Hand-over after my visit to the customer, a toy distributor who sells under his own label through supermarkets and toy shops and has no factory.

He wants a six-legged dancing toy robot for children of three and up. It walks on its legs, twists at the waist, pumps its arms, plays tunes and lights up in colour at the face, chest, hands and underneath. There is one on/off switch and no remote control. It stands on a shop table for demonstrations, so movement has to be visible from a few metres.

What he needs:
- 300,000 a year.
- At any moment of its dance, no more than 200 mm high, 150 wide and 170 deep. The shelf tray is fixed.
- No more than 500 g with its cells.
- AA cells (IEC R6, up to 14.5 × 50.5 mm), 4.5 V. It draws no more than 3 W while dancing and runs two hours on a set.
- It walks forwards and backwards on a table or wooden floor, at 25 mm/s or more.
- It does not fall over on a surface tilted by 5°.
- EN 71-1 and EN 62115. In numbers: 110 N pressed on the head, a 90 N pull on anything a child can grip, and five drops from 850 mm. The cells may be reached only with a tool, and the fastener must stay with its cover.
- Children will hold an arm, a leg or the head while it runs. Nothing may break, and fingers must not be hurt.
- Dry rooms only.

We would build it here, as any toy factory would: moulding, tool room, presses, printing, painting, sewing and assembly lines, with outside suppliers for machined, cast, sheet, wire, rubber and wooden parts, motors, electronics and packaging.

## Design

## What loads the toy

I budget 449 g with cells, or 4.4 N. Walking is light work; the abuse tests size the structure.

- 110 N on the head with three feet down is 37 N a leg.
- A 90 N pull on the head tries to lift the torso off the legs.
- A held limb stalls the drive, so something must slip before it breaks.
- On a 5° slope a centre of gravity about 100 mm up shifts 9 mm.

## Six feet in two sets of three

The front and two rear side legs form one set, the other three the second. With the sets half a turn apart, three feet are always down and nothing has to balance.

| Leg drive | Result |
|---|---|
| Two small servos a leg | 12 × 9 g = 108 g, and at 0.15 A each 8 W: over 3 W |
| Cams that only lift | The feet rise but do not push |
| **Two plates carried round in circles** | Lift and push from one rotation |

Each plate runs on two eccentrics of 3.5 mm throw, 20.8 mm apart, and so stays level. Its rise lifts the leg on a hip link; its fore-and-aft travel tilts the leg about the knee. The end feet travel 7 × 52/20.4 = 18 mm. The side feet travel about 15 mm along their own direction, of which 7.6 is fore and aft. The mean of three feet is 11 mm, twice a turn at 1.57 Hz: 35 mm/s. A throw of 2.5 mm would give just 25. The feet disagree, so they scrub.

The feet stay at least 50 mm from the waist axis, so the nearest tipping edge is 25 mm away.

## One motor for every motion

A second motor drawing only 0.3 A would bring the supply to 0.9 A, or 4 W. So one 130-size motor drives legs, waist and arms. It stands upright: lying crosswise, its 38 mm would not fit the 17 mm inside the gearbox. A 9-tooth pinion on a 30-tooth crown, then three stages of 12 to 36, make 90 to 1. From 8,500 rpm loaded, the cranks turn at 94 rpm.

| Axis | Needed | Available |
|---|---|---|
| Leg cranks | Lift 4.4 N × 3.5 mm = 15 mN·m; scrub at most 4.4 N × 0.8 × 8 mm = 28, with the body held, a quarter turn later; together √(15² + 28²) = 32; with friction in the joints I allow 39 | 0.8 × 90 × 0.65 = 47; I count on 45 |
| Waist twist | 2.4 N × 0.2 × 4.7 mm = 2 mN·m | 6.9 N at the crank pin × 19.6 mm = 135 |
| Each shoulder | 13 g at 30 mm = 4 mN·m | 6.9 N × 16.9 mm = 117 |

The waist crank turns at a third of leg speed. Its left pin sits in an eye of the left shoulder lever: its rise swings the arm, its fore-and-aft travel twists the torso 15° each way. The right pin runs in a slot and swings the other arm the opposite way.

## A held limb must slip

Legs and waist each have a clutch: six 50° ramps under a spring of 4.2 N at full lift. It slips at 4.2 × 4.6 mm × tan 62° = 36 mN·m, with 12° of that angle for friction. For the legs that is, after a little loss in the gears, 107 at the cranks, above the 39 needed and below the 143 I estimate the motor stalls at on tired cells. A held hand feels about 2 N at mid-stroke. Near its dead points a crank pushes harder, so moulded stops 1.2° beyond the travel back up waist and shoulders.

## Hanging the torso and placing the cells

Resting on the waist collar, the torso would rub at 28 mm radius. It hangs instead on a pivot on the gearbox, 4.7 mm mean radius, with a sixth of the friction. The collar only steadies it, and a retainer over the flange takes the upward pull.

Three cells with contacts measure 72 mm across corners. In the chassis they would push the hips out by 10 mm a side, to about 153 mm wide. They go in the top of the head, at the price of the high centre of gravity.

## The yoke decides the linkage material

Each plate carries one end leg, and a yoke screwed beneath it carries two side legs. The yoke's far pin is 49 mm along the 4.4 × 6.6 mm bar from its pad, and 28 mm to one side. At 37 N that is 58 MPa in bending and 35 in twist, about 84 combined. ABS and acetal would yield; glass-filled nylon, at roughly 110 MPa when moist, holds.

## Materials and processes at 300,000 a year

| Pieces | Material | Process, and what it asks |
|---|---|---|
| Head, torso, arms, chassis, gearbox, leg shells, battery tray and lid, trim | ABS | Moulded; mostly 1.4 to 2 mm walls, draft, openings that shut off at 3° without slides |
| Pinions, compound gears, eccentrics, levers, hip links, leg cores, retainer | Acetal | Moulded; slides when greased |
| Crown, clutch wheels, crank gears | PA6 | Moulded; runs against acetal |
| Plates, yokes, waist cranks | PA6-GF30 | Moulded; slides for the plate's bores |
| Floor and chest lenses, diffuser | PS | Moulded; the lenses in polished tools |
| Hands | PC | Moulded; they stick out and take knocks |
| Feet | TPE | Moulded; stripped off the core |
| Hexagon shafts | 23MnB4 | Headed from wire |
| Contacts | DC01, nickel plated | Stamped |
| Springs | Spring steel | Coiled |
| Two lamp boards, one also carrying sound and motor control | FR4 | Bought assembled |

Two moulded halves never shrink alike. So one spigot locates a seam in head, torso and gearbox, a second in a slot stops rotation, and the others have 0.4 mm more room.

Bought: motor, 28 mm loudspeaker, slide switch, lamps, connectors, 2 × 18 mm pins, 2.3 mm thread-forming screws.

## Leads across the twist

The motor, floor-lamp and chest-lamp leads cross the twist at the neck, the first two in loops. Hand leads pass through the hollow shoulder journals. Only the three lamp plugs are alike, and swapping those does no harm.

## Assembly and service

1. Put the crank shafts through the right plate and the right gearbox half, load the gears, close the gearbox, add the left plate, its eccentrics and both yokes.
2. Lower it into the chassis; fit leg cores, links and knee pins; close the chassis and add the leg shells.
3. Fit waist disc, retainer and waist crank.
4. Set on the torso front, slide the arms on to their crank pins, close the back.
5. Seat the right head shell with face, board and tray, plug in, close the left.

Cells change with one screw. The board is reached by removing the left head shell.

## Against the brief

| Target | Verdict |
|---|---|
| 300,000 a year | Met: every made piece comes from a mould, die, header or coiler |
| Tunes, lights, one switch | Met: melody chip, and lamps at face, chest, hands and underneath, all behind the slide switch |
| Visible from a few metres | Met: the hands rise and fall 37 mm, 0.4° of view at 5 m; the eye resolves about 0.02° |
| Dry rooms only | Met: no seals needed |
| 200 × 150 × 170 mm | Met: 178 × 135 × 152 at the widest moments of stride and twist |
| 500 g | Met: 449 g |
| 4.5 V, AA cells | Met: three in series; 14.5 × 50.5 mm cells have a 15.3 mm pitch and 54 mm of length, spring included |
| 3 W dancing | To be tested: 0.6 A × 4.5 V = 2.7 W; 4.5 W while a clutch slips |
| Two hours | To be tested: needs 1.2 Ah |
| 25 mm/s both ways | To be tested: about 35, less any slip |
| 5° tilt | Met standing: 9 mm shift, and a few more because face and arms lie ahead of the axis, against 25; to be tested dancing |
| 110 N press | To be tested: yoke at 84 MPa, margin 1.3 |
| 90 N pull, drops | To be tested |
| Tool access, captive fastener | Met for access: a cross-head screw holds the lid. A 4 mm nylon washer on its thread can't pass the lid's 2.6 mm hole; its grip is to be tested |
| Rest of EN 71-1 and EN 62115 | To be tested: loudness, and heating with the drive held or shorted |
| Held limbs | To be tested |
| Fingers | Missed: the linkage arms can pinch them at the chassis windows |

The chassis windows are open, and between a linkage arm and the ring only the clutch limits the force: 107/3.5 = 31 N at mid-stroke, more near the dead points. Fingers must be kept out, so the windows need guards that leave no way in at any point of the arms' travel. A fixed plate won't do: each arm rises and falls 7 mm, so the hole for it would open that far above or below the arm. Nor will a rigid shield on the arm: the front and rear arms also move 7 mm in and out, and would close the shield on the ring. That leaves soft sleeves or sliding shields. Their shape between ring and legs, their hold under the 90 N pull and their drag have to be worked out; all six together may take 45 − 39 = 6 mN·m at the cranks, which is 1.7 N at 3.5 mm. The model below still lacks these guards and can't be released without them. Two smaller points stay open: the feet scrub, and the two compound gears toward the waist run acetal on acetal and rely on grease. Long runs must show the wear of both before release; if the gears suffer, that pair needs another material.

design.py (build123d, millimetres) builds the pieces and their assembly, and ends with product, the parts list, where each made piece names the folder of its shop programs. Its other words: bodies: what moves as one, the first standing still; joins: how the copies of a body hold; joints: a tree, each at 0 in the pose drawn; flexible: thin and springy; loops: pins that close a linkage; couples: gears, screws, belts and cables; followers: pushed along until they touch; cables: drawn only; order: each copy with the way it comes from, and how far; show: about six seconds of the product at work; set: formed after fitting; along: threaded on before the wire is fixed; pushed: stays until it is moved on; yearly: how many are made in a year; spec: the ratings, loads, sizes and flows of such a product; drives: what moves each axis. Part 1 of 4:

FILE: design.py
import functools
import math
from bisect import bisect
from itertools import accumulate

from build123d import *


# Six-legged dancing toy robot. The face looks toward -y, its left is +x, and the waist axis is z.
# One motor turns two leg cranks and a waist crank. The leg cranks carry two linkage plates round
# in circles, half a turn apart; each plate lifts and tilts three legs. The waist crank twists
# the torso and pumps the arms. Legs and waist each have a slip clutch. The torso hangs on a pivot on top of the gearbox.
# Grease is put on gears, clutch ramps, bores, eccentrics, crank pins, shoulders, the pivot and the waist collar.

# ---------------------------------------------------------------- sizes
WALL, DRAFT, RIB_DRAFT = 2, 1, 0.7
SHUT_LEAN, GATE_ROOM = 3, 0.6  # of edges and faces on which a mould shuts, and the room for what is left of a gate
SCREW_D, PILOT_D, FREE_D, BOSS_D = 2.3, 1.9, 2.6, 4.8  # thread-forming screws
WELL_D, WELL_TUBE, WELL_FLOOR = 5, 7.4, 1.6
SEAM_SPIGOT, DOWEL_D, DOWEL_L, DOWEL_BOSS = 1.2, 1.8, 2, 3.9  # screw bosses and dowels cross each seam and locate its halves
SOCKET_PLAY, SHRINK_ROOM = 0.1, 0.4  # round a spigot that locates; and the more in a slot or a free socket, as two halves never shrink alike
CORNER_R, ROOT_R = 0.8, 0.4  # inside corners between walls, and at the roots of ribs
SCREW_SEAT = SEAM_SPIGOT + WELL_FLOOR  # from a seam to the head of its screw
PIN_D, PIN_L, PIN_ROOM, RUN_D, PRESS_D = 2, 18, 18.7, 2.15, 1.95  # ISO 2338 pins, pockets for the longest of them, running and pressed bores

# Head. Rows: y, half width, bottom, top, and how full the section is below and above its widest line.
HEAD_MID, HEAD_BACK = 135, 46
HEAD_ROWS = [(-56, 41.8, 106.8, 163, 2.65, 2.7), (-43, 41.8, 106.6, 163.4, 2.65, 2.7), (-32, 41.6, 106.5, 166.5, 2.5, 2.6), (-20, 41.8, 104.5, 172, 2.2, 2.4),
             (-8, 42, 102, 176.3, 2.1, 2.3), (4, 42.3, 101, 177.5, 2.1, 2.3), (14, 41.8, 102, 176.5, 2.1, 2.3)]
FACE_Y, FACE_LEAN, HOOD_ROUND = -47, 11, 1.5  # front of the hood at its widest line, how far it leans forward, and the radius of its rim
VISOR_HALF, VISOR_HIGH, VISOR_FULL, VISOR_FLANGE = 38.6, 25.3, 2.6, 1
VISOR_FRONT, LIP, VISOR_BACK, DIFFUSER_BACK, HOOD_BACK = 0.9, 2, 3.3, 4.7, 6.4  # depths behind the hood's front
EYE_X, EYE_UP, EYE_D, EYE_LINE, EYE_BRIDGE = 19.4, 4.8, 20, 2.1, 1.6
MOUTH_UP, MOUTH_D, MOUTH_ENDS = -8.2, 18, -10.8
NUB_Y, NUB_HALF, NUB_LONG, NUB_TOP = -41, 4, 7, 166.8
EAR_Y, EAR_D, EAR_SEAT, EAR_HIGH, EAR_LEDGE, CAP_D, CAP_TOP = -4, 36.6, 35.2, 10.4, 5, 28, 14.5
SCOOP, SCOOP_DEEP, SLASH, SLASH_ANGLE = (19, 7), 0.7, (15, 1.4), 60  # an oval hollow across each ear cap, with a rib along it
FIN_SOCKET = (-6.5, 9, 157)  # y, length and top of the empty socket above each ear
HEAD_SCREWS = [(36.9, 123.8), (36, 146), (-39.5, 153)]  # y and z
NECK_SCREW_Z, NECK_SEAT_Y, NECK_HEAD_Y = 114, 33, 38
NECK_PEG_X, NECK_PEG_Z, NECK_PEG_D, CHIN_DOWEL = 30.2, 118.5, 4, (-33.6, 109.8)  # each shell has a peg in the torso's side
SWITCH_Y = 35.4  # base of the slide switch in the back of the head
BOARD_Y, BOARD_LOW, BOARD_W, BOARD_H, BOARD_T = -23.4, 125.2, 56, 23, 1.6

# JST sockets on the back of the board: series, poles, and the place from the board's middle. Only the three lamp plugs are alike, and a swap of those is harmless
SOCKETS = {"battery": ("XH", 2, 19.5, 7), "motor": ("PH", 3, -2, -8), "speaker": ("ZH", 2, -19.5, 7.5), "floor": ("PH", 4, 17.5, -8),
           "chest": ("PH", 2, -11, -8), "left hand": ("PH", 2, 7, -8), "right hand": ("PH", 2, -19.5, -8)}
JST = {"XH": (2.5, 2.4, 5.75, 7, 9.8), "PH": (2, 1.9, 4.5, 6, 8), "ZH": (1.5, 1.5, 3.5, 4.5, 5.6)}  # pitch, length beyond the poles, width, height, and height with the plug

# Battery bay for three IEC R6 (AA) cells
CELL_D, CELL_L, CELL_PITCH, CELL_Z = 14.3, 50.3, 15.3, 157
BAY_Y, BAY_HALF, TRAY_HALF, TRAY_WALL, TRAY_LOW, TRAY_TOP = -2, 27.4, 24.2, 1.4, 148.4, 161
CONTACT_T, CONTACT_W, CONTACT_H, CONTACT_GRIP, CONTACT_RIB, TAG_W, TAG_L = 0.38, 10, 10.5, 2.5, 0.8, 3.2, 4.8
CONTACT_SPRING_D, CONTACT_WIRE, CONTACT_FREE = 4.6, 0.4, 7.5
TRAY_ROUND = TRAY_WALL / 2  # inside corners; the outside has one wall more
TRAY_LUGS, LUG_LONG, LUG_OUT, LUG_T, TRAY_EAR_X, TRAY_SCREW_Z = (-6, 12), 6, 3.2, 1.6, 24, 145
DIMPLE_D, DIMPLE_H, HOLD_DOWNS, HOLD_DOWN_Z = 1.8, 0.8, (-18, 16), 164.6  # a contact's dimple meets the shortest pip; ribs in the lid keep the cells down
LID_HALF, LID_FRONT, LID_BACK, LID_SCREW_Y, LID_TAB_X = 24.2, -36, 34.4, 30, 9
KEEPER_D, KEEPER_T = 4, 0.5
CROWN_Y, CROWN_D, CROWN_SLOT = 0, 34, (14, 4.5)

# Torso. Rows: z, half width, front, back.
SEAM_Y, TORSO_LOW, TORSO_TOP, TORSO_FULL = -4, 71.75, 123, 2.15
TORSO_ROWS = [(70, 33.4, -35.2, 33.4), (80, 33, -34, 33), (90, 32.6, -32.8, 32.6), (102, 33, -31, 32.8), (114, 33, -31, 32.8), (125, 30.6, -29, 30.4)]
TORSO_SCREWS = [(-25, 82.5), (25, 82.5), (-21, 116.5), (21, 116.5)]  # x and z
CHEST_R, CHEST_Y, CHEST_Z, CHEST_LEAN = 40, -36.3, 74, 7  # the chest is part of a leaning cylinder
BEZEL = [(23.5, 0), (23.5, 11.5), (7.5, 26.5)]  # half outlines, from the bezel's foot
WINDOW = [(13.8, 4.6), (13.8, 16), (6, 23)]
BEZEL_ROUND, WINDOW_ROUND = 3.4, 1.7
BEZEL_RIM, BEZEL_DEEP, PANEL_FRONT, PANEL_BACK = 2, 3.2, 0.8, 2.1
CHEST_SCREW, CHEST_SEAT_Y, CHEST_LAMP_Z = (17.6, 6), -22.8, 87.2
PACK_HALF, PACK_Z, PACK_HIGH, PACK_BACK, PACK_SCREW_X, PACK_SEAT_Y = 21.5, 91, 33, 42.5, 17.3, 23.5  # back pack

# Waist
DISC_R, DISC_LOW, DISC_TOP, DISC_WALL = 36.5, 63, 71.5, 1.7
COLLAR_R, COLLAR_TOP, RETAINER_R, RETAINER_T = 27.8, 73.8, 30, 1.6
PIVOT_D, PIVOT_SLOT, PIVOT_SHOULDER, PIVOT_Z, TONGUE_HALF, NECK_RIB_X = 7.85, 8.05, 11, 120.95, 7, 13
WAIST_SCREWS = [(x, y) for x in (19, -19) for y in (11, -11)]
DECK_GATE = (WAIST_SCREWS[0][0] - 1.65, WAIST_SCREWS[0][1])  # the upper chassis is gated on that boss, under a pocket of the disc
LEAD_SLOTS, LEAD_SLOT_W = [(18.4, -5.5), (-11.6, -17.2)], 2  # ends of the slots for the leads of floor and chest lamps
STOP_LUG, OVERRUN = [(3.6, 27), (2.7, 30.2)], 1.2  # half of the lug behind the collar; degrees from a crank's travel to its stop

# Arms, about the shoulder, pointing to -y. Rows: distance ahead, half width, bottom, top.
SHOULDER_Z, ARM_X, ARM_WALL = 101, 44.5, 1.7
HUB_R, HUB_HALF, HUB_BEVEL, HUB_FACE_R, HUB_DISH = 13, 9, (6.6, 11.6), 8.6, (14.5, 0.5)
FOREARM_ROWS = [(11.5, 5.2, -18.7, -8), (20, 7.8, -19.6, -3.8), (29, 10.3, -20.2, -0.2), (36, 11.7, -20.3, 2.8), (41, 12.1, -20.3, 3.9)]
DIMPLE_X, DIMPLE_ANGLE = 3.2, 185
ELBOW, ELBOW_D = [(5, -5), (17, -13.2)], 9
WRIST_DROP, WRIST_START, WRIST_END, WRIST_R, WRIST_GROOVE = -8.2, 40, 45, 12.6, (11.5, 1)
HAND_R, HAND_TOP, FINGER_R, FINGER_D, FINGER_TIP = 10.4, 14.5, 6.2, 5, 18
HAND_FLANGE_R, HAND_FLAT = 11.2, 10.6
ARM_SCREW, ARM_DOWEL, HAND_LAMP = (28, -12.5), (10.2, 0), 38  # dowel and lamp
LEVER, LEVER_X, LEVER_T, LEVER_W, LEFT_SET, RIGHT_SET = 16.9, 19.6, 2, 8.6, -0.2, -3.5  # and each lever's slope when its forearm is level
JOURNAL_D, JOURNAL_DRAFT, JOURNAL_PLAY, CUP_D, KEY_R, KEY_D, ARM_WIRE_R = 13.2, 0.55, 0.15, 10.3, 4.6, 3, 3.6
SECTOR_R, CHEEK_X, CRADLE_X, CRADLE_T = 9, 29.7, 22.5, 1.8  # the levers' flanges, and their inner bearings and stops

# Legs, about the knee: outward is -y. Rows: height over the knee, half width, depth from the open side, fullness.
LEG_BACK, LEG_WALL, LEG_END, LEG_TOP, CHEEK_TOP, HOOD_EDGE = 7.5, 1.7, -48.6, 8.8, 3.2, -0.5
LEG_HEEL, TOE_NOTCH = [(-3, LEG_END), (4.4, -46.9), (7.8, -42.6)], (4.6, 1.7, 1.4)  # the rounded end seen from the side; place, half width and height of its two notches
LEG_ROWS = [(-50, 6.2, 11, 4), (-46, 7.8, 14.5, 4.6), (-40, 9.4, 17.4, 5), (-32, 10.9, 19.8, 5), (-18, 12.4, 21.3, 5), (-7, 13, 21, 4.6), (-2, 12.8, 20.2, 4)]
GROOVE_Z, GROOVE_W, GROOVE_DEEP, CHEVRONS = -32, 1.6, 0.7, (-36.5, -41)
SHIELD, SHIELD_LINE, SHIELD_HIGH, SHIELD_ROUND = [(2, -27.5), (7, -17), (7.3, -5)], 2.2, 0.7, 1.6
FOOT_Y, FOOT_Z, FOOT_R, FOOT_D = 2, -44.5, 7.5, 10.6  # the sole is part of a sphere
FOOT_PEG, FOOT_BARB, BARB_Z, FOOT_NECK, FOOT_FLANGE, FOOT_FLANGE_T = 3.6, 0.35, -3, 6.2, 9.2, 2
CORE_HALF, LUG_W, LUG_R, SPINE = 6.5, 4, 3.4, 2.2
SIDE_CHANNEL, END_CHANNEL, CHANNEL_R, CROSS_PIN_D, CROSS_PIN_L = 12, 20.4, 4.6, 5, 5  # channels below the knee
LEG_SCREW_Z, LEG_PEG_Z = -37, -28
HIP_R, HIP_Z, LINK, LINK_W, LINK_H, LINK_SLOT = 30.7, 56.5, 18.5, 9.4, 6, (3.5, 9)
LEG_ANGLES = [0, 60, 120, 180, 240, 300]  # from the front, by the left side

# Chassis
BASKET_LOW, RING_TOP, PANEL_LOW, RING_IN, RING_OUT, POST_LOW_R, POST_R = 24.5, 29.5, 42, 25.7, 27.6, 28.2, 28.8
CHASSIS_R, LEG_SLOT, CHEEK_OUT = 32.4, 10, 10.6
WING_Z, DECK_Z, DECK_T = 64.5, 66.1, 1.6
POST_FLAT_Y = 22.2  # flats inside the front and rear posts, between which the linkage plates circle
GUARD_X, GUARD_HALF, GUARD_LOW = 16.45, 3.2, 51.5  # ribs under the deck that keep the eccentrics on
CHANNEL_X, CHANNEL_W, GROOVE = 23.8, 1.6, (3.2, 0.8)  # the floor lamps' lead lies between ribs on the left post and in a groove of the lens
DOME_R, DOME_LOW, LENS_T, LENS_SCREWS = 27, 14.5, 1.5, (90, 210, 330)
LENSLET_R, LENSLET_HIGH, LENSLET_STEP = 4.5, 0.65, 13  # they focus at 7.6 mm, about the lamps' distance; degrees from ring to ring
FLOOR_BOARD_D, FLOOR_BOARD_Z, FLOOR_BOARD_T, FLOOR_SCREW_X = 32, 23.5, 1, 9.5
FLOOR_PADS = [(x, 10.5) for x in (0, 2.6, 5.2, 7.8)]  # for its lead

MODULE, SHIFT, BACKLASH = 0.5, 0.3, 0.08
MOTOR_TEETH, CROWN_TEETH, PINION_TEETH, WHEEL_TEETH = 9, 30, 12, 36
STAGE = MODULE * (PINION_TEETH + WHEEL_TEETH) / 2
IDLE_STAGE = MODULE * (WHEEL_TEETH - 2 * SHIFT)
CRANK_Z, THROW, WAIST_THROW, TRAIN_LEAN, MOTOR_Y = 53, 3.5, 5.2, 2.4, -12
CRANK_Y = STAGE * math.cos(math.radians(30))
CASE_IN, CASE_OUT, CASE_RIM, CASE_END, CASE_LOW, CASE_TOP, CASE_STEP = 8.5, 10.3, 1.6, 24, 41.4, 113, 6.5
CASE_SCREWS = [(-19.9, 45.3), (19.9, 45.3), (2.4, 115), (-0.8, 84)]
PIN_FOOT, PIN_SEAT_D, PIN_POCKET_D = -9.7, 1.97, 2.12  # the gear pins are pressed down to this x in the right half; the left half carries their other ends
WHEEL_T, PINION_L, CRANK_GEAR_T = 2, 3.6, 2.7
HEX, HEX_SLIDE, HEX_PRESS = 2.5, 2.55, 2.45  # hexagon shafts and their bores, across flats
HEX_LAND, SHAFT_LEAD, CRANK_SHAFT_L, WAIST_SHAFT_L = 6, 0.5, 29.5, 24.5
CRANK_HUB_D, CRANK_HUB_END, SLEEVE_D, SLEEVE_END, TOOTH_W, TOOTH_L = 4.8, 8.1, 5.9, 6.3, 1.2, 0.8  # hubs on which eccentrics and cranks are pressed home
CROWN_X, CROWN_T, CROWN_IN, CROWN_OUT, CROWN_PINION_X, MOTOR_PINION_L = 3.05, 1.4, 7.2, 8.7, -1, 4.5
SECOND_X, CLUTCH_X, CLUTCH_T, DOG_FLANGE, IDLER_X, REDUCER_X, WAIST_CLUTCH_X = 1.3, -4.1, 2.4, 1, -7.4, -4.2, -4.4
DOGS, DOG_IN, DOG_OUT, DOG_HIGH, DOG_RAMP, WASHER_T, SHIM_T, SPIGOT_L = 6, 4, 5.2, 0.6, 50, 0.3, 0.5, 2.8
# Each clutch spring gives 4.2 N at full lift, so that the greased ramps slip at 36 N mm; that is 107 on the leg cranks, where the motor on tired cells stalls at 143.
CLUTCH_FITTED, CLUTCH_SPRING_D, CLUTCH_WIRE, CLUTCH_FREE, WAIST_SPRING_D, WAIST_WIRE, WAIST_FREE = 4.5, 4.4, 0.4, 8, 7.6, 0.6, 7.2
TRUNNION_D, SHEAVE_D, SHEAVE_BORE, FLANGE_D, FLANGE_T, END_PLAY = 5, 12.2, 12.4, 15.4, 1.2, 0.1  # eccentrics
CRANK_T, CRANK_PIN_D, CRANK_PIN_END = 3, 4, 23.4  # waist cranks
PLATE_X, PLATE_T, PLATE_RING, BUTTRESS_X = 10.45, 4.4, 8, 16.8
PLATE_BEVEL = 2.2  # on the plate's lowest outer edge, which dips into the chassis ring
BEAM_Z, BEAM_W, BEAM_H, BEAM_NECK, CROSSBAR = -18.7, 4.4, 6.6, 2.8, [(11, -15.9), (3, -17.4), (0, -21)]  # linkage plate and yoke, from the plate's bores
YOKE_Y, YOKE_SLANT, YOKE_BENDS = 5.95, 10, (15, -19.6)  # the yoke's middle stretch, which passes aslant under both plates
YOKE_SCREWS, YOKE_PAD, YOKE_SPIGOT, YOKE_HEAD = [(20, 11.5), (12.9, 14.2)], 6.8, 4.2, 2
SIDE_PIN, END_PIN = (52, -10.2), (54.2, BEAM_Z)  # radius and height of its cross pins

# Loudspeaker
SPEAKER_D = 28  # outside diameter
SPEAKER_H = 5  # depth over all
SPEAKER_RIM = 2  # width of the gasket on the rim
SPEAKER_RIM_H = 0.6  # gasket thickness
SPEAKER_TRAY = 2.6  # basket depth, rim to floor
SPEAKER_FLOOR = 22  # diameter of the basket's floor
SPEAKER_CUP = 13.5  # magnet cup diameter
SPEAKER_VENT = 2.2  # vents in the floor

CRANK_POSE, WAIST_POSE = -100, 78.5


# ---------------------------------------------------------------- geometry of the mechanism
def polar(length, degrees, start=(0, 0)):
    return start[0] + length * math.cos(math.radians(degrees)), start[1] + length * math.sin(math.radians(degrees))


def bearing(a, b):
    return math.degrees(math.atan2(b[1] - a[1], b[0] - a[0]))


def around(radius, degrees, z=0):
    """A point so many degrees round from the front."""
    return Vector(*polar(radius, degrees - 90), z)


# Axes of the gear train, as y and z
FRONT_AXIS, REAR_AXIS = (-CRANK_Y, CRANK_Z), (CRANK_Y, CRANK_Z)
CLUTCH_AXIS = polar(STAGE, 30, FRONT_AXIS)
SECOND_AXIS = polar(STAGE, 90, FRONT_AXIS)
CROWN_AXIS = (MOTOR_Y, SECOND_AXIS[1] + math.sqrt(STAGE ** 2 - (MOTOR_Y + CRANK_Y) ** 2))
IDLER_AXIS = polar(IDLE_STAGE, 90 - TRAIN_LEAN, REAR_AXIS)
REDUCER_AXIS = polar(STAGE, 90 - TRAIN_LEAN, IDLER_AXIS)
WAIST_AXIS = polar(IDLE_STAGE, 90 - TRAIN_LEAN, REDUCER_AXIS)
MOTOR_PINION_Z = CROWN_AXIS[1] + CROWN_IN - 0.7
MOTOR_Z = MOTOR_PINION_Z + 9


def meshed(angle, teeth, axis, other_teeth, other_axis):
    """The angle at which the other gear has its gaps on this one's teeth."""
    line = bearing(axis, other_axis)
    return line + 180 + (180 - (angle - line) * teeth) / other_teeth


def leg_pose(degrees, crank):
    """For the leg at that place: the link's rise, the knee's radius and height, and the leg's outward tilt."""
    back, up = polar(THROW, crank + (180 if degrees % 120 else 0))
    (radius, high), below = (SIDE_PIN, SIDE_CHANNEL) if degrees % 180 else (END_PIN, END_CHANNEL)
    hip, pin = (HIP_R, HIP_Z), (radius - back * math.cos(math.radians(degrees)), CRANK_Z + high + up)
    span = math.dist(hip, pin)
    rise = bearing(hip, pin) + math.degrees(math.acos((LINK ** 2 + span ** 2 - below ** 2) / (2 * LINK * span)))
    knee = polar(LINK, rise, hip)
    return rise, knee, bearing(knee, pin) + 90


def waist_pose(crank):
    """The torso's twist, and the rise of the left and the right lever."""
    (y, z), (other_y, other_z) = polar(WAIST_THROW, crank, WAIST_AXIS), polar(WAIST_THROW, crank + 180, WAIST_AXIS)
    left = math.asin((z - SHOULDER_Z) / LEVER)
    eye = SEAM_Y + LEVER * math.cos(left)
    twist = math.asin(y / math.hypot(LEVER_X, eye)) - math.atan2(eye, LEVER_X)
    right = math.atan2(other_z - SHOULDER_Z, (other_y + LEVER_X * math.sin(twist)) / math.cos(twist) - SEAM_Y)
    return math.degrees(twist), math.degrees(left), math.degrees(right)


SWAY = [waist_pose(crank) for crank in range(0, 360, 2)]


def stop_angles(k):
    """Where the waist (0), the left (1) or the right lever (2) meets its stops: just past the crank's travel, so that they take a hand's force off the crank pins."""
    return min(s[k] for s in SWAY) - OVERRUN, max(s[k] for s in SWAY) + OVERRUN


# ---------------------------------------------------------------- features that many pieces share
X, Y, Z = Vector(1, 0, 0), Vector(0, 1, 0), Vector(0, 0, 1)
SUBTRACT, INTERSECT = Mode.SUBTRACT, Mode.INTERSECT
SHUT_SLOPE = math.tan(math.radians(SHUT_LEAN))


def peg(start, way, length, d, draft=RIB_DRAFT):
    """A round pin, boss or hole from start along way, narrowing by draft (widening, if that is negative)."""
    at = Plane(origin=start, z_dir=way)
    return Solid.make_cone(d / 2, d / 2 - length * math.tan(math.radians(draft)), length, at) if draft else Solid.make_cylinder(d / 2, length, at)


def pilot(start, way, length):
    """The cored hole of a thread-forming screw."""
    return peg(start, way, length, PILOT_D)


def inset(points, by):
    """The polygon, so much smaller all round."""
    turn = math.copysign(1, sum(a[0] * b[1] - a[1] * b[0] for a, b in zip(points, [*points[1:], points[0]])))
    out = []
    for before, here, after in zip([points[-1], *points[:-1]], points, [*points[1:], points[0]]):
        a, b = (Vector(*polar(turn, bearing(p, q) + 90)) for p, q in ((before, here), (here, after)))
        out.append(tuple(Vector(*here) + (a + b) * (by / (1 + a.dot(b))))[:2])
    return out


def prism(at, points, depth, draft=0):
    """The polygon on the plane at, raised by depth and narrowing by draft."""
    ends = [[at.from_local_coords((*p, high)) for p in ring] for ring, high in ((points, 0), (inset(points, abs(depth) * math.tan(math.radians(draft))), depth))]
    sides = [[ends[0][k - 1], ends[0][k], ends[1][k], ends[1][k - 1]] for k in range(len(points))]
    return Solid(Shell([Face(Wire.make_polygon(corners)) for corners in ends + sides])).fix()


def rect(a0, a1, b0, b1):
    return [(a0, b0), (a1, b0), (a1, b1), (a0, b1)]


def whole(half):
    """An outline from its right half."""
    return [*half, *[(-a, b) for a, b in half[::-1] if a]]


def turned(profile, at=Plane.XY, arc=360):
    """The profile (radius, height), turned about the normal of at."""
    return Solid.revolve(Face(Wire.make_polygon([at.from_local_coords((r, 0, h)) for r, h in profile])), arc, Axis(at.origin, at.z_dir))


def spigot(start, way, d=BOSS_D - 0.2, length=SEAM_SPIGOT):
    """The end of a screw boss, or a dowel, that crosses a seam."""
    return turned([(0, 0), (d / 2, 0), (d / 2, length - 0.3), (d / 2 - 0.3, length), (0, length)], Plane(origin=start, z_dir=way))


def socket(start, way, d=BOSS_D - 0.2, length=SEAM_SPIGOT):
    """The hole that takes a spigot of these sizes."""
    return peg(start, way, length, d + SOCKET_PLAY, 0)


def slotted_socket(start, way, toward, d=BOSS_D - 0.2, length=SEAM_SPIGOT):
    """A socket that is drawn out toward another one, and holds its spigot only across that line."""
    at, r, s = Plane(origin=start, x_dir=Vector(toward) - Vector(start), z_dir=way), (d + SOCKET_PLAY) / 2, SHRINK_ROOM / 2
    ends = [Edge.make_three_point_arc((hand * s, -hand * r), (hand * (s + r), 0), (hand * s, hand * r)) for hand in (1, -1)]
    return Solid.extrude(at * Face(Wire([*ends, *[Edge.make_line(a @ 1, b @ 0) for a, b in (ends, ends[::-1])]])), way * length)


def screw_wells(starts, way, deep, d):
    """From a seam: the sockets of the other half's bosses, the screws' holes, and the wells for their heads.
    The last socket locates the halves, the first is a slot that keeps them from turning, and those between are free."""
    *others, last = starts
    sockets = [socket(last, way), *[slotted_socket(start, way, last) for start in others[:1]], *[socket(start, way, BOSS_D - 0.2 + SHRINK_ROOM) for start in others[1:]]]
    return [*sockets, *[cut for start in starts for cut in (peg(start, way, SCREW_SEAT + 1, FREE_D, 0), peg(Vector(start) + way * SCREW_SEAT, way, deep, d, -RIB_DRAFT))]]


def rounded_prism(at, points, depth, draft, radius):
    """A prism with all its edges rounded but those on the plane at."""
    solid = prism(at, points, depth, draft)
    return solid.fillet(radius, [edge for edge in solid.edges() if abs(at.to_local_coords(edge.center()).Z) > 0.01])


def lead_in(start, way, d, by=0.3):
    """The chamfer at the mouth of a bore."""
    return peg(start, way, 2 * by, d + 2 * by, 45)


def oval(at, half, high, full):
    """A face between ellipse (full = 2) and rectangle."""
    ring = [polar(1, 5 + k * 10) for k in range(36)]
    points = [at.from_local_coords((half * c / (s := (abs(c) ** full + abs(d) ** full) ** (1 / full)), high * d / s)) for c, d in ring]
    return Face(Wire([Edge.make_spline(points, periodic=True)]))


def side(x):
    """The plane on which points are (y, z), facing +x."""
    return Plane.YZ.offset(x)


def front(y):
    """The plane on which points are (x, z), facing -y."""
    return Plane.XZ.offset(-y)


def level(z):
    return Plane.XY.offset(z)


def spun(shape, angles):
    return [shape.rotate(Axis.Z, a) for a in angles]


# ---------------------------------------------------------------- lofted skins
def arch(x, high, y0, y1, n0, n1, mid, slope, foot):
    """Half a section across X: from y0 over its crest at mid to y1. n: 2 is an ellipse, 5 nearly square. Both sides lean in by slope, the draft."""
    fine = []
    for k in range(401):
        t = k * math.pi / 400
        half, n = (mid - y0, n0) if k < 200 else (y1 - mid, n1)
        rise = math.sin(t) ** (2 / n) if 0 < k < 400 else 0
        fine.append(Vector(x, mid - (half - min(slope * high, half / 2) * rise) * math.copysign(abs(math.cos(t)) ** (2 / n), math.cos(t)), high * rise))
    run = [0, *accumulate((b - a).length for a, b in zip(fine, fine[1:]))]
    spots = [(bisect(run, s := run[-1] * k / 16) - 1, s) for k in range(1, 16)]
    points = [fine[0], *(fine[i] + (fine[i + 1] - fine[i]) * ((s - run[i]) / (run[i + 1] - run[i])) for i, s in spots), fine[-1]]
    ways = [Vector(0, slope, way).normalized() * (run[-1] / 16) for way in (1, -1)]
    curve = Edge.make_spline([p - Z * foot for p in points], ways, parameters=list(range(17)), scale=False)
    return Wire([curve, Edge.make_line(curve @ 1, curve @ 0)])


def evenly(rows, count):
    """Rows at even steps, on curves that pass through the given ones and never overshoot them."""
    steps = [math.hypot(b[0] - a[0], max(abs(v - u) for u, v in zip(a[1:4], b[1:4]))) for a, b in zip(rows, rows[1:])]
    rates = [[(v - u) / h for u, v in zip(a, b)] for a, b, h in zip(rows, rows[1:], steps)]
    slopes = [rates[0], *([2 * p * q / (p + q) if p * q > 0 else 0 for p, q in zip(a, b)] for a, b in zip(rates, rates[1:])), rates[-1]]
    out = []
    for i in range(count):
        s, k = i * sum(steps) / (count - 1), 0
        while k < len(steps) - 1 and s > steps[k]:
            s, k = s - steps[k], k + 1
        t, h = s / steps[k], steps[k]
        out.append([(1 + 2 * t) * (1 - t) ** 2 * a + t * (1 - t) ** 2 * h * p + t * t * (3 - 2 * t) * b + t * t * (t - 1) * h * q for a, b, p, q in zip(rows[k], rows[k + 1], slopes[k], slopes[k + 1])])
    return out


def half_skin(rows, at, mid=None, dome=None, less=0, past=(0, 0), draft=1.5, count=20):
    """A smooth half body on the plane at, through rows (x, height, y0, y1, n0, n1). dome: the x at which its far end closes.
    less: the same body so much smaller all round, reaching a little below the plane and, by past, beyond its ends."""
    def grade(k, i):
        a, b = rows[max(k - 1, 0)], rows[min(k + 1, len(rows) - 1)]
        return less * math.hypot(1, (b[i] - a[i]) / (b[0] - a[0]))

    foot = 0.5 if less else 0
    laid = [[r[0], r[1] - grade(k, 1) + foot, r[2] + grade(k, 2), r[3] - grade(k, 3), *r[4:]] for k, r in enumerate(rows)]
    laid[0][0] -= past[0]
    laid[-1][0] += past[1]
    if dome:
        x, high, y0, y1, n0, n1 = laid[-1]
        centre = (y0 + y1) / 2 if mid is None else mid
        for f in (0.97, 0.92, 0.85, 0.76, 0.66, 0.55, 0.44, 0.32, 0.2, 0.06):
            laid.append([x + (dome - less - x) * math.sqrt(1 - f * f), high * f + foot * (1 - f), centre + (y0 - centre) * f, centre + (y1 - centre) * f, n0, n1])
    return Solid.make_loft([at * arch(*r, (r[2] + r[3]) / 2 if mid is None else mid, math.tan(math.radians(draft)), foot) for r in evenly(laid, count)])


@functools.cache
def head_skin(less=0):
    """The left half of the head."""
    return half_skin(HEAD_ROWS, Plane.YZ, HEAD_MID, HEAD_BACK, less, past=(1 if less else 0, 0), count=26)


@functools.cache
def torso_skin(way, less=0):
    """The front (way -1) or the rear (way 1) half of the torso."""
    rows = [(z, abs((back if way > 0 else ahead) - SEAM_Y), -half, half, TORSO_FULL, TORSO_FULL) for z, half, ahead, back in TORSO_ROWS]
    return half_skin(rows, Plane(origin=(0, SEAM_Y, 0), x_dir=Z, z_dir=Y * way), less=less, past=(0.5, 0.5) if less else (0, 0), count=12)


@functools.cache
def leg_skin(less=0):
    rows = [(z, depth, -half, half, n, n) for z, half, depth, n in LEG_ROWS]
    return half_skin(rows, Plane(origin=(0, LEG_BACK, 0), x_dir=Z, z_dir=-Y), dome=LEG_TOP, less=less, past=(0.3 if less else 0, 0), draft=5, count=24)


@functools.cache
def forearm_skin(less=0):
    """The half toward +x."""
    rows = [(-s, half, low, top, 2, 2) for s, half, low, top in FOREARM_ROWS[::-1]]
    return half_skin(rows, Plane.YZ, less=less, past=(0.5, -less) if less else (0, 0), count=8)


# ---------------------------------------------------------------- gears
def gear_outline(teeth, shift, z=0):
    """Involute teeth of 20 degrees, the first one on +x."""
    pitch = MODULE * teeth / 2
    base, root, tip = pitch * math.cos(math.radians(20)), pitch + MODULE * (shift - 1.25), pitch + MODULE * (shift + 1)

    def half(r):
        lean = math.acos(min(base / r, 1))
        thick = MODULE * (math.pi / 2 + 2 * shift * math.tan(math.radians(20))) - BACKLASH / 2
        return math.degrees(thick / (2 * pitch) + math.tan(math.radians(20)) - math.radians(20) - math.tan(lean) + lean)

    edges, start = [], max(base, root)
    for k in range(teeth):
        def at(r, hand, k=k):
            return (*polar(r, (k * 360 / teeth) + hand * half(r)), z)
        flanks = [Edge.make_three_point_arc(*(at(r, hand) for r in (start, (start + tip) / 2, tip))) for hand in (-1, 1)]
        edges += [*flanks, Edge.make_line(at(tip, -1), at(tip, 1)), Edge.make_line(at(root, 1), at(root, -1, k + 1))]
        if start > root:
            edges += [Edge.make_line(at(root, hand), at(start, hand)) for hand in (-1, 1)]
    return Face(Wire(edges))


def dogs(z, grow=0):
    """The ramps of a slip clutch."""
    foot, crest = 0.8 + grow, 0.8 + grow - DOG_HIGH / math.tan(math.radians(DOG_RAMP))
    return spun(prism(side(DOG_IN - grow), whole([(foot, z), (crest, z + DOG_HIGH + grow)]), DOG_OUT - DOG_IN + 2 * grow), range(0, 360, 360 // DOGS))


def make_motor_pinion():
    with BuildPart() as pinion:
        extrude(gear_outline(MOTOR_TEETH, 0.2), MOTOR_PINION_L, Z)
        Hole(PRESS_D / 2)
    return pinion.part


def make_crown_gear():
    """Its back is z = 0; the crown's teeth and the pinion point to +z."""
    with BuildPart() as gear:
        add(peg((0, 0, 0), Z, CROWN_T, 2 * CROWN_OUT + 0.2, 0))
        with BuildSketch(side(CROWN_IN)):
            Polygon(*whole([(0.52, CROWN_T), (0.13, CROWN_T + 1.1)]), align=None)
        with BuildSketch(side(CROWN_OUT)):
            Polygon(*whole([(0.62, CROWN_T), (0.08, CROWN_T + 0.85)]), align=None)
        tooth = loft(ruled=True, mode=Mode.PRIVATE)
        with PolarLocations(0, CROWN_TEETH):
            add(tooth)
        extrude(gear_outline(PINION_TEETH, SHIFT), CROWN_X + CROWN_T - CROWN_PINION_X, Z)
        Hole(RUN_D / 2)
    return gear.part


def make_compound_gear():
    with BuildPart() as gear:
        extrude(gear_outline(WHEEL_TEETH, -SHIFT), WHEEL_T, Z)
        extrude(gear_outline(PINION_TEETH, SHIFT, WHEEL_T), PINION_L, Z)
        Hole(RUN_D / 2)
    return gear.part


def clutch_wheel(bore):
    with BuildPart() as wheel:
        extrude(gear_outline(WHEEL_TEETH, -SHIFT), CLUTCH_T, Z)
        add(dogs(0, 0.02), mode=SUBTRACT)
        Hole(bore / 2)
    return wheel.part


def make_clutch_wheel():
    with BuildPart() as wheel:
        add(clutch_wheel(RUN_D))
        add(peg((0, 0, CLUTCH_T), Z, SPIGOT_L, CLUTCH_SPRING_D - 2 * CLUTCH_WIRE - 0.1, 0))  # centres the spring
        Hole(RUN_D / 2)
    return wheel.part


def make_waist_wheel():
    return clutch_wheel(SLEEVE_D + 0.15)


def make_clutch_pinion():
    """The face of its flange is z = 0."""
    with BuildPart() as pinion:
        extrude(gear_outline(PINION_TEETH, SHIFT), PINION_L, -Z)
        add(peg((0, 0, 0), -Z, DOG_FLANGE, 2 * DOG_OUT + 0.8, 0))
        add(dogs(0))
        Hole(RUN_D / 2)
    return pinion.part


def hexagon(across):
    return [polar(across / math.sqrt(3), a) for a in range(30, 360, 60)]


def hub_bore(low, high):
    """A sliding seat for the shaft, drafted beyond its land, and a notch in each end of the hub, half a turn apart."""
    notch = rect(1, SLEEVE_D / 2 + 0.1, -TOOTH_W / 2 - 0.1, TOOTH_W / 2 + 0.1)
    return [prism(level(low), hexagon(HEX_SLIDE), HEX_LAND), prism(level(low + HEX_LAND), hexagon(HEX_SLIDE), high - low - HEX_LAND, -0.55),
            prism(level(high), notch, -TOOTH_L - 0.1), prism(level(low), notch, TOOTH_L + 0.1).rotate(Axis.Z, 180)]


def trunnion(d, length, floor):
    """The journal of an eccentric or a crank below z = 0, and its blind bore with a lead-in. With its tooth in the hub's notch it goes home on only one of the hexagon's six positions."""
    tooth = prism(level(-length), rect(HEX_SLIDE / 2 + 0.2, d / 2 - 0.4, -TOOTH_W / 2, TOOTH_W / 2), -TOOTH_L)
    return [spigot((0, 0, 0), -Z, d, length), tooth], [prism(level(-length), hexagon(HEX_PRESS), length + floor), prism(level(-length), hexagon(HEX_PRESS + 0.4), 0.6, 30)]


def make_clutch_hub():
    """On the waist shaft, it lets the drive slip when an arm or the torso is held. The face of its flange is z = 0."""
    low, high = -SLEEVE_END - WAIST_CLUTCH_X, SLEEVE_END - WAIST_CLUTCH_X
    with BuildPart() as hub:
        add([peg((0, 0, 0), Z, high, SLEEVE_D, 0.55), spigot((0, 0, 0), -Z, SLEEVE_D, -low)])
        add(peg((0, 0, 0), -Z, DOG_FLANGE, 2 * DOG_OUT + 0.8, 0))
        add(dogs(0))
        add(hub_bore(low, high), mode=SUBTRACT)
    return hub.part


def make_crank_gear():
    long = 2 * CRANK_HUB_END
    with BuildPart() as gear:
        extrude(gear_outline(WHEEL_TEETH, -SHIFT), CRANK_GEAR_T, Z)
        add(peg((0, 0, CRANK_GEAR_T), Z, long - CRANK_GEAR_T, CRANK_HUB_D + 0.05, 0.55))
        add(hub_bore(0, long), mode=SUBTRACT)
    return gear.part


def coil(d, wire, length):
    with BuildPart() as spring:
        Cylinder(d / 2, length, align=(Align.CENTER, Align.CENTER, Align.MIN))
        Hole(d / 2 - wire)
    return spring.part


def make_clutch_spring():
    return coil(CLUTCH_SPRING_D, CLUTCH_WIRE, CLUTCH_FITTED)


def make_waist_spring():
    return coil(WAIST_SPRING_D, WAIST_WIRE, CLUTCH_FITTED)


def shaft_outline(length):
    """Radius and height of the round that points a hexagon shaft's ends."""
    corner, end = HEX / math.sqrt(3) + 0.01, length / 2
    return [(0, -end), (corner - SHAFT_LEAD, -end), (corner, SHAFT_LEAD - end), (corner, end - SHAFT_LEAD), (corner - SHAFT_LEAD, end), (0, end)]


def hex_shaft(length):
    with BuildPart() as shaft:
        with BuildSketch():
            RegularPolygon(HEX / 2, 6, major_radius=False)
        extrude(amount=length / 2, both=True)
        add(turned(shaft_outline(length)), mode=INTERSECT)
    return shaft.part


def make_crank_shaft():
    return hex_shaft(CRANK_SHAFT_L)


def make_waist_shaft():
    return hex_shaft(WAIST_SHAFT_L)


CHEEK = CASE_OUT + END_PLAY  # the inner face of eccentrics and cranks
SHEAVE_W = PLATE_X + PLATE_T + END_PLAY - CHEEK


def make_eccentric():
    """The shaft is on z, the sheave's centre on +x."""
    r, flange = SHEAVE_D / 2, FLANGE_D / 2
    journal, cuts = trunnion(TRUNNION_D, CHEEK - CRANK_HUB_END, SHEAVE_W)
    with BuildPart() as eccentric:
        add(turned([(0, 0), (r - 0.3, 0), (r - 0.04, 0.3), (r, SHEAVE_W), (flange, SHEAVE_W), (flange, SHEAVE_W + FLANGE_T), (0, SHEAVE_W + FLANGE_T)], Plane(origin=(THROW, 0, 0))))
        add(peg((THROW, 0, 0), Z, SHEAVE_W - 0.3, SHEAVE_D - 3.2, DRAFT) - prism(level(0), rect(-r, TRUNNION_D / 2 + 0.4, -r, r), SHEAVE_W, -DRAFT), mode=SUBTRACT)  # cored
        add(journal)
        add(cuts, mode=SUBTRACT)
    return eccentric.part


def make_waist_crank():
    """Journal, web and pin are one piece."""
    journal, cuts = trunnion(SLEEVE_D, CHEEK - SLEEVE_END, CRANK_T - 1)
    root = CRANK_PIN_D + 0.1
    with BuildPart() as crank:
        with BuildSketch():
            Circle(SLEEVE_D / 2 + 1)
            with Locations((WAIST_THROW, 0)):
                Circle(root / 2 + 0.45)
            Polygon(*[(x, hand * y) for x, y, hand in ((1.1, SLEEVE_D / 2 + 0.8, -1), (WAIST_THROW + 0.7, root / 2 + 0.3, -1), (WAIST_THROW + 0.7, root / 2 + 0.3, 1), (1.1, SLEEVE_D / 2 + 0.8, 1))], align=None)
        extrude(amount=CRANK_T, taper=RIB_DRAFT)
        add([*journal, peg((WAIST_THROW, 0, CRANK_T), Z, CRANK_PIN_END - CHEEK - CRANK_T, root, 0.55)])
        fillet([e for e in crank.edges().filter_by(GeomType.CIRCLE) if abs(e.radius - root / 2) < 0.01 and abs(e.arc_center.Z - CRANK_T) < 0.01], 0.3)
        chamfer(crank.edges().group_by(Axis.Z)[-1], 0.3)
        add(cuts, mode=SUBTRACT)
    return crank.part


# ---------------------------------------------------------------- gearbox
MOTOR_TOP = MOTOR_Z + 25
CASE_HIGH = MOTOR_TOP + 1.8
CASE_OUTLINE = [(-CASE_END, CASE_LOW), (CASE_END, CASE_LOW), (CASE_END, CASE_TOP - 5), (CASE_END - 5, CASE_TOP), (CASE_STEP, CASE_TOP), (CASE_STEP, CASE_HIGH), (-CASE_END, CASE_HIGH)]
CHEST_LAMP = Plane(origin=(0, CASE_RIM - CASE_END, CHEST_LAMP_Z), x_dir=Z, z_dir=-Y)
# Each axis with the x of the two faces that keep its gears in place
FIXED_PINS = [(CROWN_AXIS, CROWN_PINION_X, CROWN_X + CROWN_T), (SECOND_AXIS, SECOND_X - WHEEL_T - PINION_L, SECOND_X),
              (CLUTCH_AXIS, CLUTCH_X - PINION_L, CLUTCH_X + CLUTCH_T + CLUTCH_FITTED + WASHER_T - END_PLAY),
              (IDLER_AXIS, IDLER_X, IDLER_X + WHEEL_T + PINION_L), (REDUCER_AXIS, REDUCER_X, REDUCER_X + WHEEL_T + PINION_L)]
# The same for the shafts that turn, with the diameter of their journals
JOURNALS = [*[(axis, -CRANK_HUB_END, CRANK_HUB_END, TRUNNION_D) for axis in (FRONT_AXIS, REAR_AXIS)],
            (WAIST_AXIS, WAIST_CLUTCH_X - DOG_FLANGE, WAIST_CLUTCH_X + CLUTCH_T + CLUTCH_FITTED + SHIM_T - END_PLAY, SLEEVE_D)]


def motor_seat():
    """The room for a 130 motor, with its bearing bosses."""
    can = peg((0, MOTOR_Y, MOTOR_Z - 0.1), Z, 25.2, 20.3, 0) & prism(level(MOTOR_Z - 1), rect(-7.65, 7.65, MOTOR_Y - 11, MOTOR_Y + 11), 27)
    return [can, peg((0, MOTOR_Y, MOTOR_Z - 3), Z, 4, 6.3, 0), peg((0, MOTOR_Y, MOTOR_TOP - 1), Z, 4, 10.15, 0)]


def chest_lamp_seat(grow=0):
    """The halves hold the chest lamp by its flange, and key it by its two leads."""
    seat = turned([(0, -1.05), (3 + grow, -1.05), (3 + grow, 0.03), (2.45 + grow, 0.03), (2.45 + grow, 3), (0, 3)], CHEST_LAMP)
    return seat + prism(CHEST_LAMP, rect(-2, 2, -0.3, 0.3), -3)


def gearbox_half(hand):
    """What the two halves share; hand is 1 for the left one."""
    way, top = X * hand, TORSO_TOP + 0.2
    pivot = [(0, CASE_HIGH - 0.5), (PIVOT_SHOULDER / 2, CASE_HIGH - 0.5), (PIVOT_SHOULDER / 2, PIVOT_Z - 0.05), (PIVOT_D / 2, PIVOT_Z), (PIVOT_D / 2, top - 0.3), (PIVOT_D / 2 - 0.3, top), (0, top + 0.05)]
    with BuildPart() as case:
        add(prism(side(0), CASE_OUTLINE, hand * CASE_OUT, DRAFT))
        chamfer(case.faces().sort_by(Axis.X)[-1 if hand > 0 else 0].edges(), 0.8)
        add(rounded_prism(side(0), inset(CASE_OUTLINE, CASE_RIM), hand * CASE_IN, DRAFT, CORNER_R), mode=SUBTRACT)
        add(turned(pivot, arc=180).rotate(Axis.Z, -90 * hand))
        add(peg((0, 0, CASE_HIGH), Z, top - CASE_HIGH - 1.4, PIVOT_D - 3.2, 0), mode=SUBTRACT)
        for z in (MOTOR_Z - 1.47, MOTOR_Z + 2, MOTOR_Z + 16):  # motor cradle
            add(prism(side(0), rect(-CASE_END + 1, -0.6, z, z + 1.3), hand * (CASE_IN + 0.2), -RIB_DRAFT))
        add(prism(side(0), rect(-CASE_END + 1, CHEST_LAMP.origin.Y + 2.3, CHEST_LAMP_Z - 1.6, CHEST_LAMP_Z + 1.6), hand * (CASE_IN + 0.2), -RIB_DRAFT))
        add([*motor_seat(), chest_lamp_seat()], mode=SUBTRACT)
        for axis, right, left in FIXED_PINS:
            end, floor, bore, draft = (left + END_PLAY, PIN_FOOT + PIN_ROOM, PIN_POCKET_D, -0.55) if hand > 0 else (right - END_PLAY, PIN_FOOT, PIN_SEAT_D, 0)
            add(peg((end, *axis), way, CASE_IN + 0.2 - end * hand, 4.3, -RIB_DRAFT))
            add([peg((floor, *axis), -way, 14, bore, draft), lead_in((end, *axis), way, bore, 0.45 if hand > 0 else 0.2)], mode=SUBTRACT)
        for axis, right, left, d in JOURNALS:
            end = left + END_PLAY if hand > 0 else right - END_PLAY
            add(peg((end, *axis), way, CASE_IN + 0.2 - end * hand, d + 2.8, -RIB_DRAFT))
            add([peg((hand * CASE_OUT, *axis), -way, 9, d + 0.12, -0.55), lead_in((end, *axis), way, d + 0.2, 0.25)], mode=SUBTRACT)
        add(prism(side(hand * (CASE_OUT - 0.5)), rect(-4, 4, WING_Z - 0.4, DECK_Z - 0.02), hand * (POST_R + 2.1 - CASE_OUT + 0.5), RIB_DRAFT))  # wing that the chassis clamps
        add([peg((hand * POST_R, 0, WING_Z - 1), Z, 4, FREE_D, 0), prism(level(WING_Z - 1), rect(hand * POST_R, hand * (POST_R + 4), -FREE_D / 2, FREE_D / 2), 4)], mode=SUBTRACT)
    return case.part


def make_gearbox_left():
    with BuildPart() as case:
        add(gearbox_half(1))
        add([peg((0, *at), X, CASE_IN + 0.2, WELL_TUBE - 0.4, -RIB_DRAFT) for at in CASE_SCREWS])
        add(screw_wells([(0, *at) for at in CASE_SCREWS], X, CASE_OUT, WELL_D - 0.2), mode=SUBTRACT)
    return case.part


def make_gearbox_right():
    lead_y = LEAD_SLOTS[1][1]
    with BuildPart() as case:
        add(gearbox_half(-1))
        add([part for at in CASE_SCREWS for part in (peg((0, *at), -X, CASE_IN + 0.2, BOSS_D - 0.2, -RIB_DRAFT), spigot((0, *at), X))])
        webs = [rect(y - math.copysign(1.3, y), math.copysign(CASE_END - 0.8, y), CASE_LOW + 0.8, z + 1.3) for y, z in CASE_SCREWS[:2]]
        webs += [rect(y - 1.3, CASE_STEP - 0.8, z - 1.3, CASE_HIGH - 0.8) for y, z in CASE_SCREWS[2:3]]
        add([prism(side(0), web, -CASE_IN - 0.2, -RIB_DRAFT) for web in webs])  # tie the bosses to the walls
        add(prism(side(1 - CASE_IN), rect(MOTOR_Y - 7.6, MOTOR_Y + 7.6, MOTOR_TOP - 5.4, MOTOR_TOP + 0.1), -4, -DRAFT), mode=SUBTRACT)  # for the motor's terminals
        add(prism(side(1 - CASE_IN), rect(lead_y - 2.4, lead_y + 2.4, CHEST_LAMP_Z - 3.4, CHEST_LAMP_Z + 2.8), -4, -DRAFT), mode=SUBTRACT)  # passes the chest lamp's plug
        add([pilot((SEAM_SPIGOT, *at), -X, CASE_IN) for at in CASE_SCREWS], mode=SUBTRACT)
    return case.part


# ---------------------------------------------------------------- leg linkage
def beam(path):
    """A bar through points (x, y, z, height), drafted up and down from its middle line."""
    wires = []
    for k, (x, y, z, high) in enumerate(path):
        ways = [Vector(*polar(1, bearing(p, q) + 90)) for p, q in zip(path[max(k - 1, 0):k + 1], path[max(k - 1, 0) + 1:k + 2])]
        across = (ways[0] + ways[-1]) / (1 + ways[0].dot(ways[-1]))
        corners = whole([(BEAM_W / 2 - 0.1, -high / 2), (BEAM_W / 2, 0), (BEAM_W / 2 - 0.1, high / 2)])
        wires.append(Wire.make_polygon([Vector(x, y, z + h) + across * w for w, h in corners]))
    return Solid.make_loft(wires, ruled=True)


SIDE_ARM = [(29, BEAM_Z, BEAM_H), (40, SIDE_PIN[1], BEAM_H), (SIDE_PIN[0] - 9, SIDE_PIN[1], BEAM_H), (SIDE_PIN[0] - 5, SIDE_PIN[1], BEAM_NECK), (*SIDE_PIN, BEAM_NECK)]
PLATE_FOOT, PLATE_WAIST = BEAM_Z + BEAM_H / 2, -FLANGE_D / 2 - 0.5  # where the yoke is screwed on, and where the plate thickens below the eccentrics' flanges


def yoke_line(x):
    return YOKE_Y + x * math.tan(math.radians(YOKE_SLANT))


def cross_pin(angle, radius, z):
    return peg((-CROSS_PIN_L / 2, -radius, z), X, CROSS_PIN_L, CROSS_PIN_D, 0).rotate(Axis.Z, angle)

def plate_reliefs():
    """The arch in which the other plate's yoke circles, and the step that takes this plate's own."""
    sweep = 2 * THROW + 0.35
    ahead, back = -yoke_line(-PLATE_X) - BEAM_W / 2 - sweep, -yoke_line(-PLATE_X - PLATE_T) + BEAM_W / 2 + sweep
    with BuildPart() as reliefs:
        with BuildSketch(side(PLATE_X - 3)) as opening:
            Polygon((ahead - 0.15, BEAM_Z - 9), (back + 0.15, BEAM_Z - 9), (back - 0.1, PLATE_FOOT + sweep), (ahead + 0.1, PLATE_FOOT + sweep), align=None)
            fillet(opening.vertices().group_by(Axis.Y)[-1], sweep)
            Polygon(*rect(0, 30, BEAM_Z - 9, PLATE_FOOT), align=None)
        extrude(amount=20)
    return reliefs.part


def make_linkage_plate():
    """Runs on two eccentrics, flat against the gearbox, and carries the front leg; turned about, the rear leg."""
    reach, edge, post_y = END_PIN[0], CRANK_Y + PLATE_RING - 0.4, CROSSBAR[0][1]
    (outer_x, outer_y), (inner_x, inner_y) = YOKE_SCREWS
    with BuildPart() as plate:
        with BuildSketch(side(PLATE_X)):
            with Locations((-CRANK_Y, 0), (CRANK_Y, 0)):
                Circle(PLATE_RING)
            Polygon(*whole([(edge + 0.1, BEAM_Z), (edge - 0.1, 0), (CRANK_Y, PLATE_RING - 1)]), align=None)
        extrude(amount=PLATE_T)
        for x, back in ((PLATE_X + PLATE_T + 0.15, edge + 0.12), (BUTTRESS_X, post_y + BEAM_W / 2 + 1)):
            add(prism(level(BEAM_Z), rect(PLATE_X + 1, x, -edge - 0.12, back), PLATE_WAIST - BEAM_Z, 0.6))
        add(prism(level(PLATE_FOOT), [(inner_x, outer_y - 3), (outer_x, outer_y - 2), (outer_x, outer_y + 2), (inner_x, outer_y + 1)], PLATE_WAIST - PLATE_FOOT, RIB_DRAFT))
        add(peg((outer_x, outer_y, PLATE_FOOT), Z, PLATE_WAIST - PLATE_FOOT, BOSS_D + 0.2))
        add(plate_reliefs(), mode=SUBTRACT)
        add(beam([*[(*at, BEAM_Z, BEAM_H) for at in ((PLATE_X + PLATE_T, post_y), *CROSSBAR, (0, 9 - reach))], (0, 5 - reach, BEAM_Z, BEAM_NECK), (0, -reach, BEAM_Z, BEAM_NECK)]))
        chamfer(plate.edges().group_by(Axis.Z)[0].sort_by(Axis.X)[-1], PLATE_BEVEL)
        add(cross_pin(0, *END_PIN))
        add([spigot((*at, PLATE_FOOT), -Z, YOKE_SPIGOT) for at in YOKE_SCREWS])
        add([pilot((*at, PLATE_FOOT - SEAM_SPIGOT), Z, 7.3) for at in YOKE_SCREWS], mode=SUBTRACT)
        add([peg((PLATE_X - 1, y, 0), X, PLATE_T + 2, SHEAVE_BORE, 0) for y in (-CRANK_Y, CRANK_Y)], mode=SUBTRACT)
    return plate.part


def make_side_yoke():
    """Screwed under a linkage plate on two spigots, it carries two side legs."""
    near, far = ([(*polar(r, angle), z, high) for r, z, high in SIDE_ARM] for angle in (30, 150))
    middle = [(x, yoke_line(x), BEAM_Z, BEAM_H) for x in YOKE_BENDS]
    with BuildPart() as yoke:
        add(beam([*near[::-1], *middle, (*polar(SIDE_ARM[0][0] - 2, 150), BEAM_Z, BEAM_H), *far]))
        add([cross_pin(angle, *SIDE_PIN) for angle in (120, 240)])
        with BuildSketch(level(BEAM_Z)):
            with Locations(*YOKE_SCREWS):
                Circle(YOKE_PAD / 2)
            Polygon(YOKE_SCREWS[0], YOKE_SCREWS[1], (YOKE_SCREWS[1][0] - 2.5, YOKE_SCREWS[1][1] - 1.5), (8, yoke_line(8)), middle[0][:2], align=None)
        extrude(amount=BEAM_H / 2, both=True, taper=DRAFT)
        for at in YOKE_SCREWS:
            add([socket((*at, PLATE_FOOT), -Z, YOKE_SPIGOT), peg((*at, PLATE_FOOT), -Z, BEAM_H, FREE_D, 0), peg((*at, PLATE_FOOT - BEAM_H), Z, YOKE_HEAD, WELL_D - 0.35, 0)], mode=SUBTRACT)
    return yoke.part


def make_hip_link():
    """The hip is on x; the knee lies toward -y."""
    with BuildPart() as link:
        with BuildSketch(Plane.YZ):
            with Locations((-LINK / 2, 0)):
                SlotCenterToCenter(LINK, LINK_H)
            with Locations((0, 0), (-LINK, 0)):
                Circle(RUN_D / 2, mode=SUBTRACT)
        extrude(amount=LINK_W / 2, both=True)
        with BuildSketch():
            Rectangle(LINK_SLOT[0], 2 * LINK_SLOT[1])
            with Locations((0, -LINK)):
                Rectangle(LUG_W + 0.2, 2 * LUG_R + 1.2)
        extrude(amount=LINK_H, both=True, mode=SUBTRACT)
    return link.part


CORE_SEAT = -1.5  # the shell's bosses bear on this face


def foot_peg():
    """Its barb holds the foot on."""
    r = FOOT_PEG / 2
    return turned([(0, 1.5), (r, 1.5), (r, BARB_Z), (r + FOOT_BARB, BARB_Z), (r - 0.2, BARB_Z - 2), (0, BARB_Z - 2)])


def make_leg_core():
    """The side legs use the upper channel, the front and rear legs the lower one. Under a sideways wrench its shoulders bear on the link's fork."""
    bore, face, shoulder = CROSS_PIN_D / 2 + 0.1, -CHANNEL_R + 0.1, -LINK_H / 2 - 0.2
    with BuildPart() as core:
        with BuildSketch(Plane.YZ) as channels:
            with Locations((0, -SIDE_CHANNEL), (0, -END_CHANNEL)):
                Circle(CHANNEL_R)
            Polygon((face, -SIDE_CHANNEL), (face, -END_CHANNEL - 2), (CORE_SEAT, LEG_PEG_Z + 2.2), (CORE_SEAT, LEG_SCREW_Z + 4), (CORE_SEAT + SPINE, LEG_SCREW_Z + 4),
                    (CORE_SEAT + SPINE, shoulder), (-LUG_R, shoulder), align=None)
        extrude(channels.sketch, CORE_HALF, both=True, taper=RIB_DRAFT)
        for hand in (1, -1):
            add(prism(side(0), [(CORE_SEAT, LEG_SCREW_Z + 5), (CORE_SEAT, FOOT_Z + 1), (FOOT_Y + 2.4, FOOT_Z + 1), (FOOT_Y + 2.4, FOOT_Z + 3), (CORE_SEAT + SPINE, FOOT_Z + 4), (CORE_SEAT + SPINE, LEG_SCREW_Z + 5)], hand * 3))
        add(foot_peg().translate((0, FOOT_Y, FOOT_Z)))
        with BuildSketch(Plane.YZ):
            Circle(LUG_R)
            Polygon((-LUG_R, 0), (-LUG_R, -SIDE_CHANNEL + 2), (2, -SIDE_CHANNEL + 3), (LUG_R - 0.1, 0), align=None)
            Circle(RUN_D / 2 - 0.05, mode=SUBTRACT)
        extrude(amount=LUG_W / 2, both=True)
        for below in (SIDE_CHANNEL, END_CHANNEL):
            mouth = [polar(r, 15 + a, (0, -below)) for r, a in ((BEAM_NECK / 2 + 0.05, -90), (7.5, -26), (7.5, 26), (BEAM_NECK / 2 + 0.05, 90))]
            for hand in (1, -1):
                add([peg((0, 0, -below), X * hand, CORE_HALF + 1, 2 * bore, -RIB_DRAFT), prism(side(0), mouth, hand * (CORE_HALF + 1), -RIB_DRAFT)], mode=SUBTRACT)
        add([peg((0, CORE_SEAT - 1, z), Y, SPINE + 2, FREE_D, 0) for z in (LEG_SCREW_Z, LEG_PEG_Z)], mode=SUBTRACT)
    return core.part


def make_foot():
    """Its origin is the centre of the sole's sphere. The leg shell traps its flange."""
    rim = -math.sqrt(FOOT_R ** 2 - (FOOT_D / 2) ** 2)
    top = LEG_END - FOOT_Z - 0.2
    with BuildPart() as foot:
        with BuildSketch(Plane.XZ):
            with BuildLine():
                RadiusArc((0, -FOOT_R), (FOOT_D / 2, rim), -FOOT_R)
                Polyline((FOOT_D / 2, rim), (FOOT_D / 2, top - 0.1), (FOOT_NECK / 2, top), (FOOT_NECK / 2, 1 - FOOT_FLANGE_T), (FOOT_FLANGE / 2, 1.05 - FOOT_FLANGE_T), (FOOT_FLANGE / 2, 1), (0, 1), (0, -FOOT_R))
            make_face()
        revolve(axis=Axis.Z)
        add(foot_peg(), mode=SUBTRACT)
    return foot.part


def make_leg_shell():
    with BuildPart() as shell:
        add(leg_skin())
        with BuildSketch(front(0)) as outline:
            Polygon(*whole(SHIELD), align=None)
            fillet(outline.vertices(), SHIELD_ROUND)
            Polygon(*inset(whole(SHIELD), SHIELD_LINE), align=None, mode=SUBTRACT)
        shield = extrude(amount=20, mode=Mode.PRIVATE)
        add(shield & leg_skin().translate(-Y * SHIELD_HIGH))
        add(prism(level(GROOVE_Z - GROOVE_W / 2), rect(-15, 15, -16, LEG_BACK + 0.3), GROOVE_W) - leg_skin(GROOVE_DEEP), mode=SUBTRACT)
        for z in CHEVRONS:
            add(prism(front(0), [(0, z - 4.6), (5.2, z - 0.2), (4.7, z + 0.4), (0, z - 3.6), (-4.7, z + 0.4), (-5.2, z - 0.2)], 20) - leg_skin(0.3), mode=SUBTRACT)
        ledge = prism(front(LEG_HEEL[1][0]), rect(-12, 12, LEG_END - 4, FOOT_Z + 0.75 - FOOT_FLANGE_T), 20, -RIB_DRAFT)  # under the foot's flange
        add(leg_skin(LEG_WALL).cut(ledge, *[peg((0, CORE_SEAT, z), -Y, 14, d, -RIB_DRAFT) for z, d in ((LEG_SCREW_Z, BOSS_D), (LEG_PEG_Z, FREE_D + 0.9))]), mode=SUBTRACT)
        add(peg((0, CORE_SEAT - 0.1, LEG_PEG_Z), Y, SPINE, FREE_D - 0.1))
        add(pilot((0, CORE_SEAT, LEG_SCREW_Z), -Y, 7.4), mode=SUBTRACT)
        add([*leg_trim(), *toe_notches()], mode=SUBTRACT)
    return shell.part
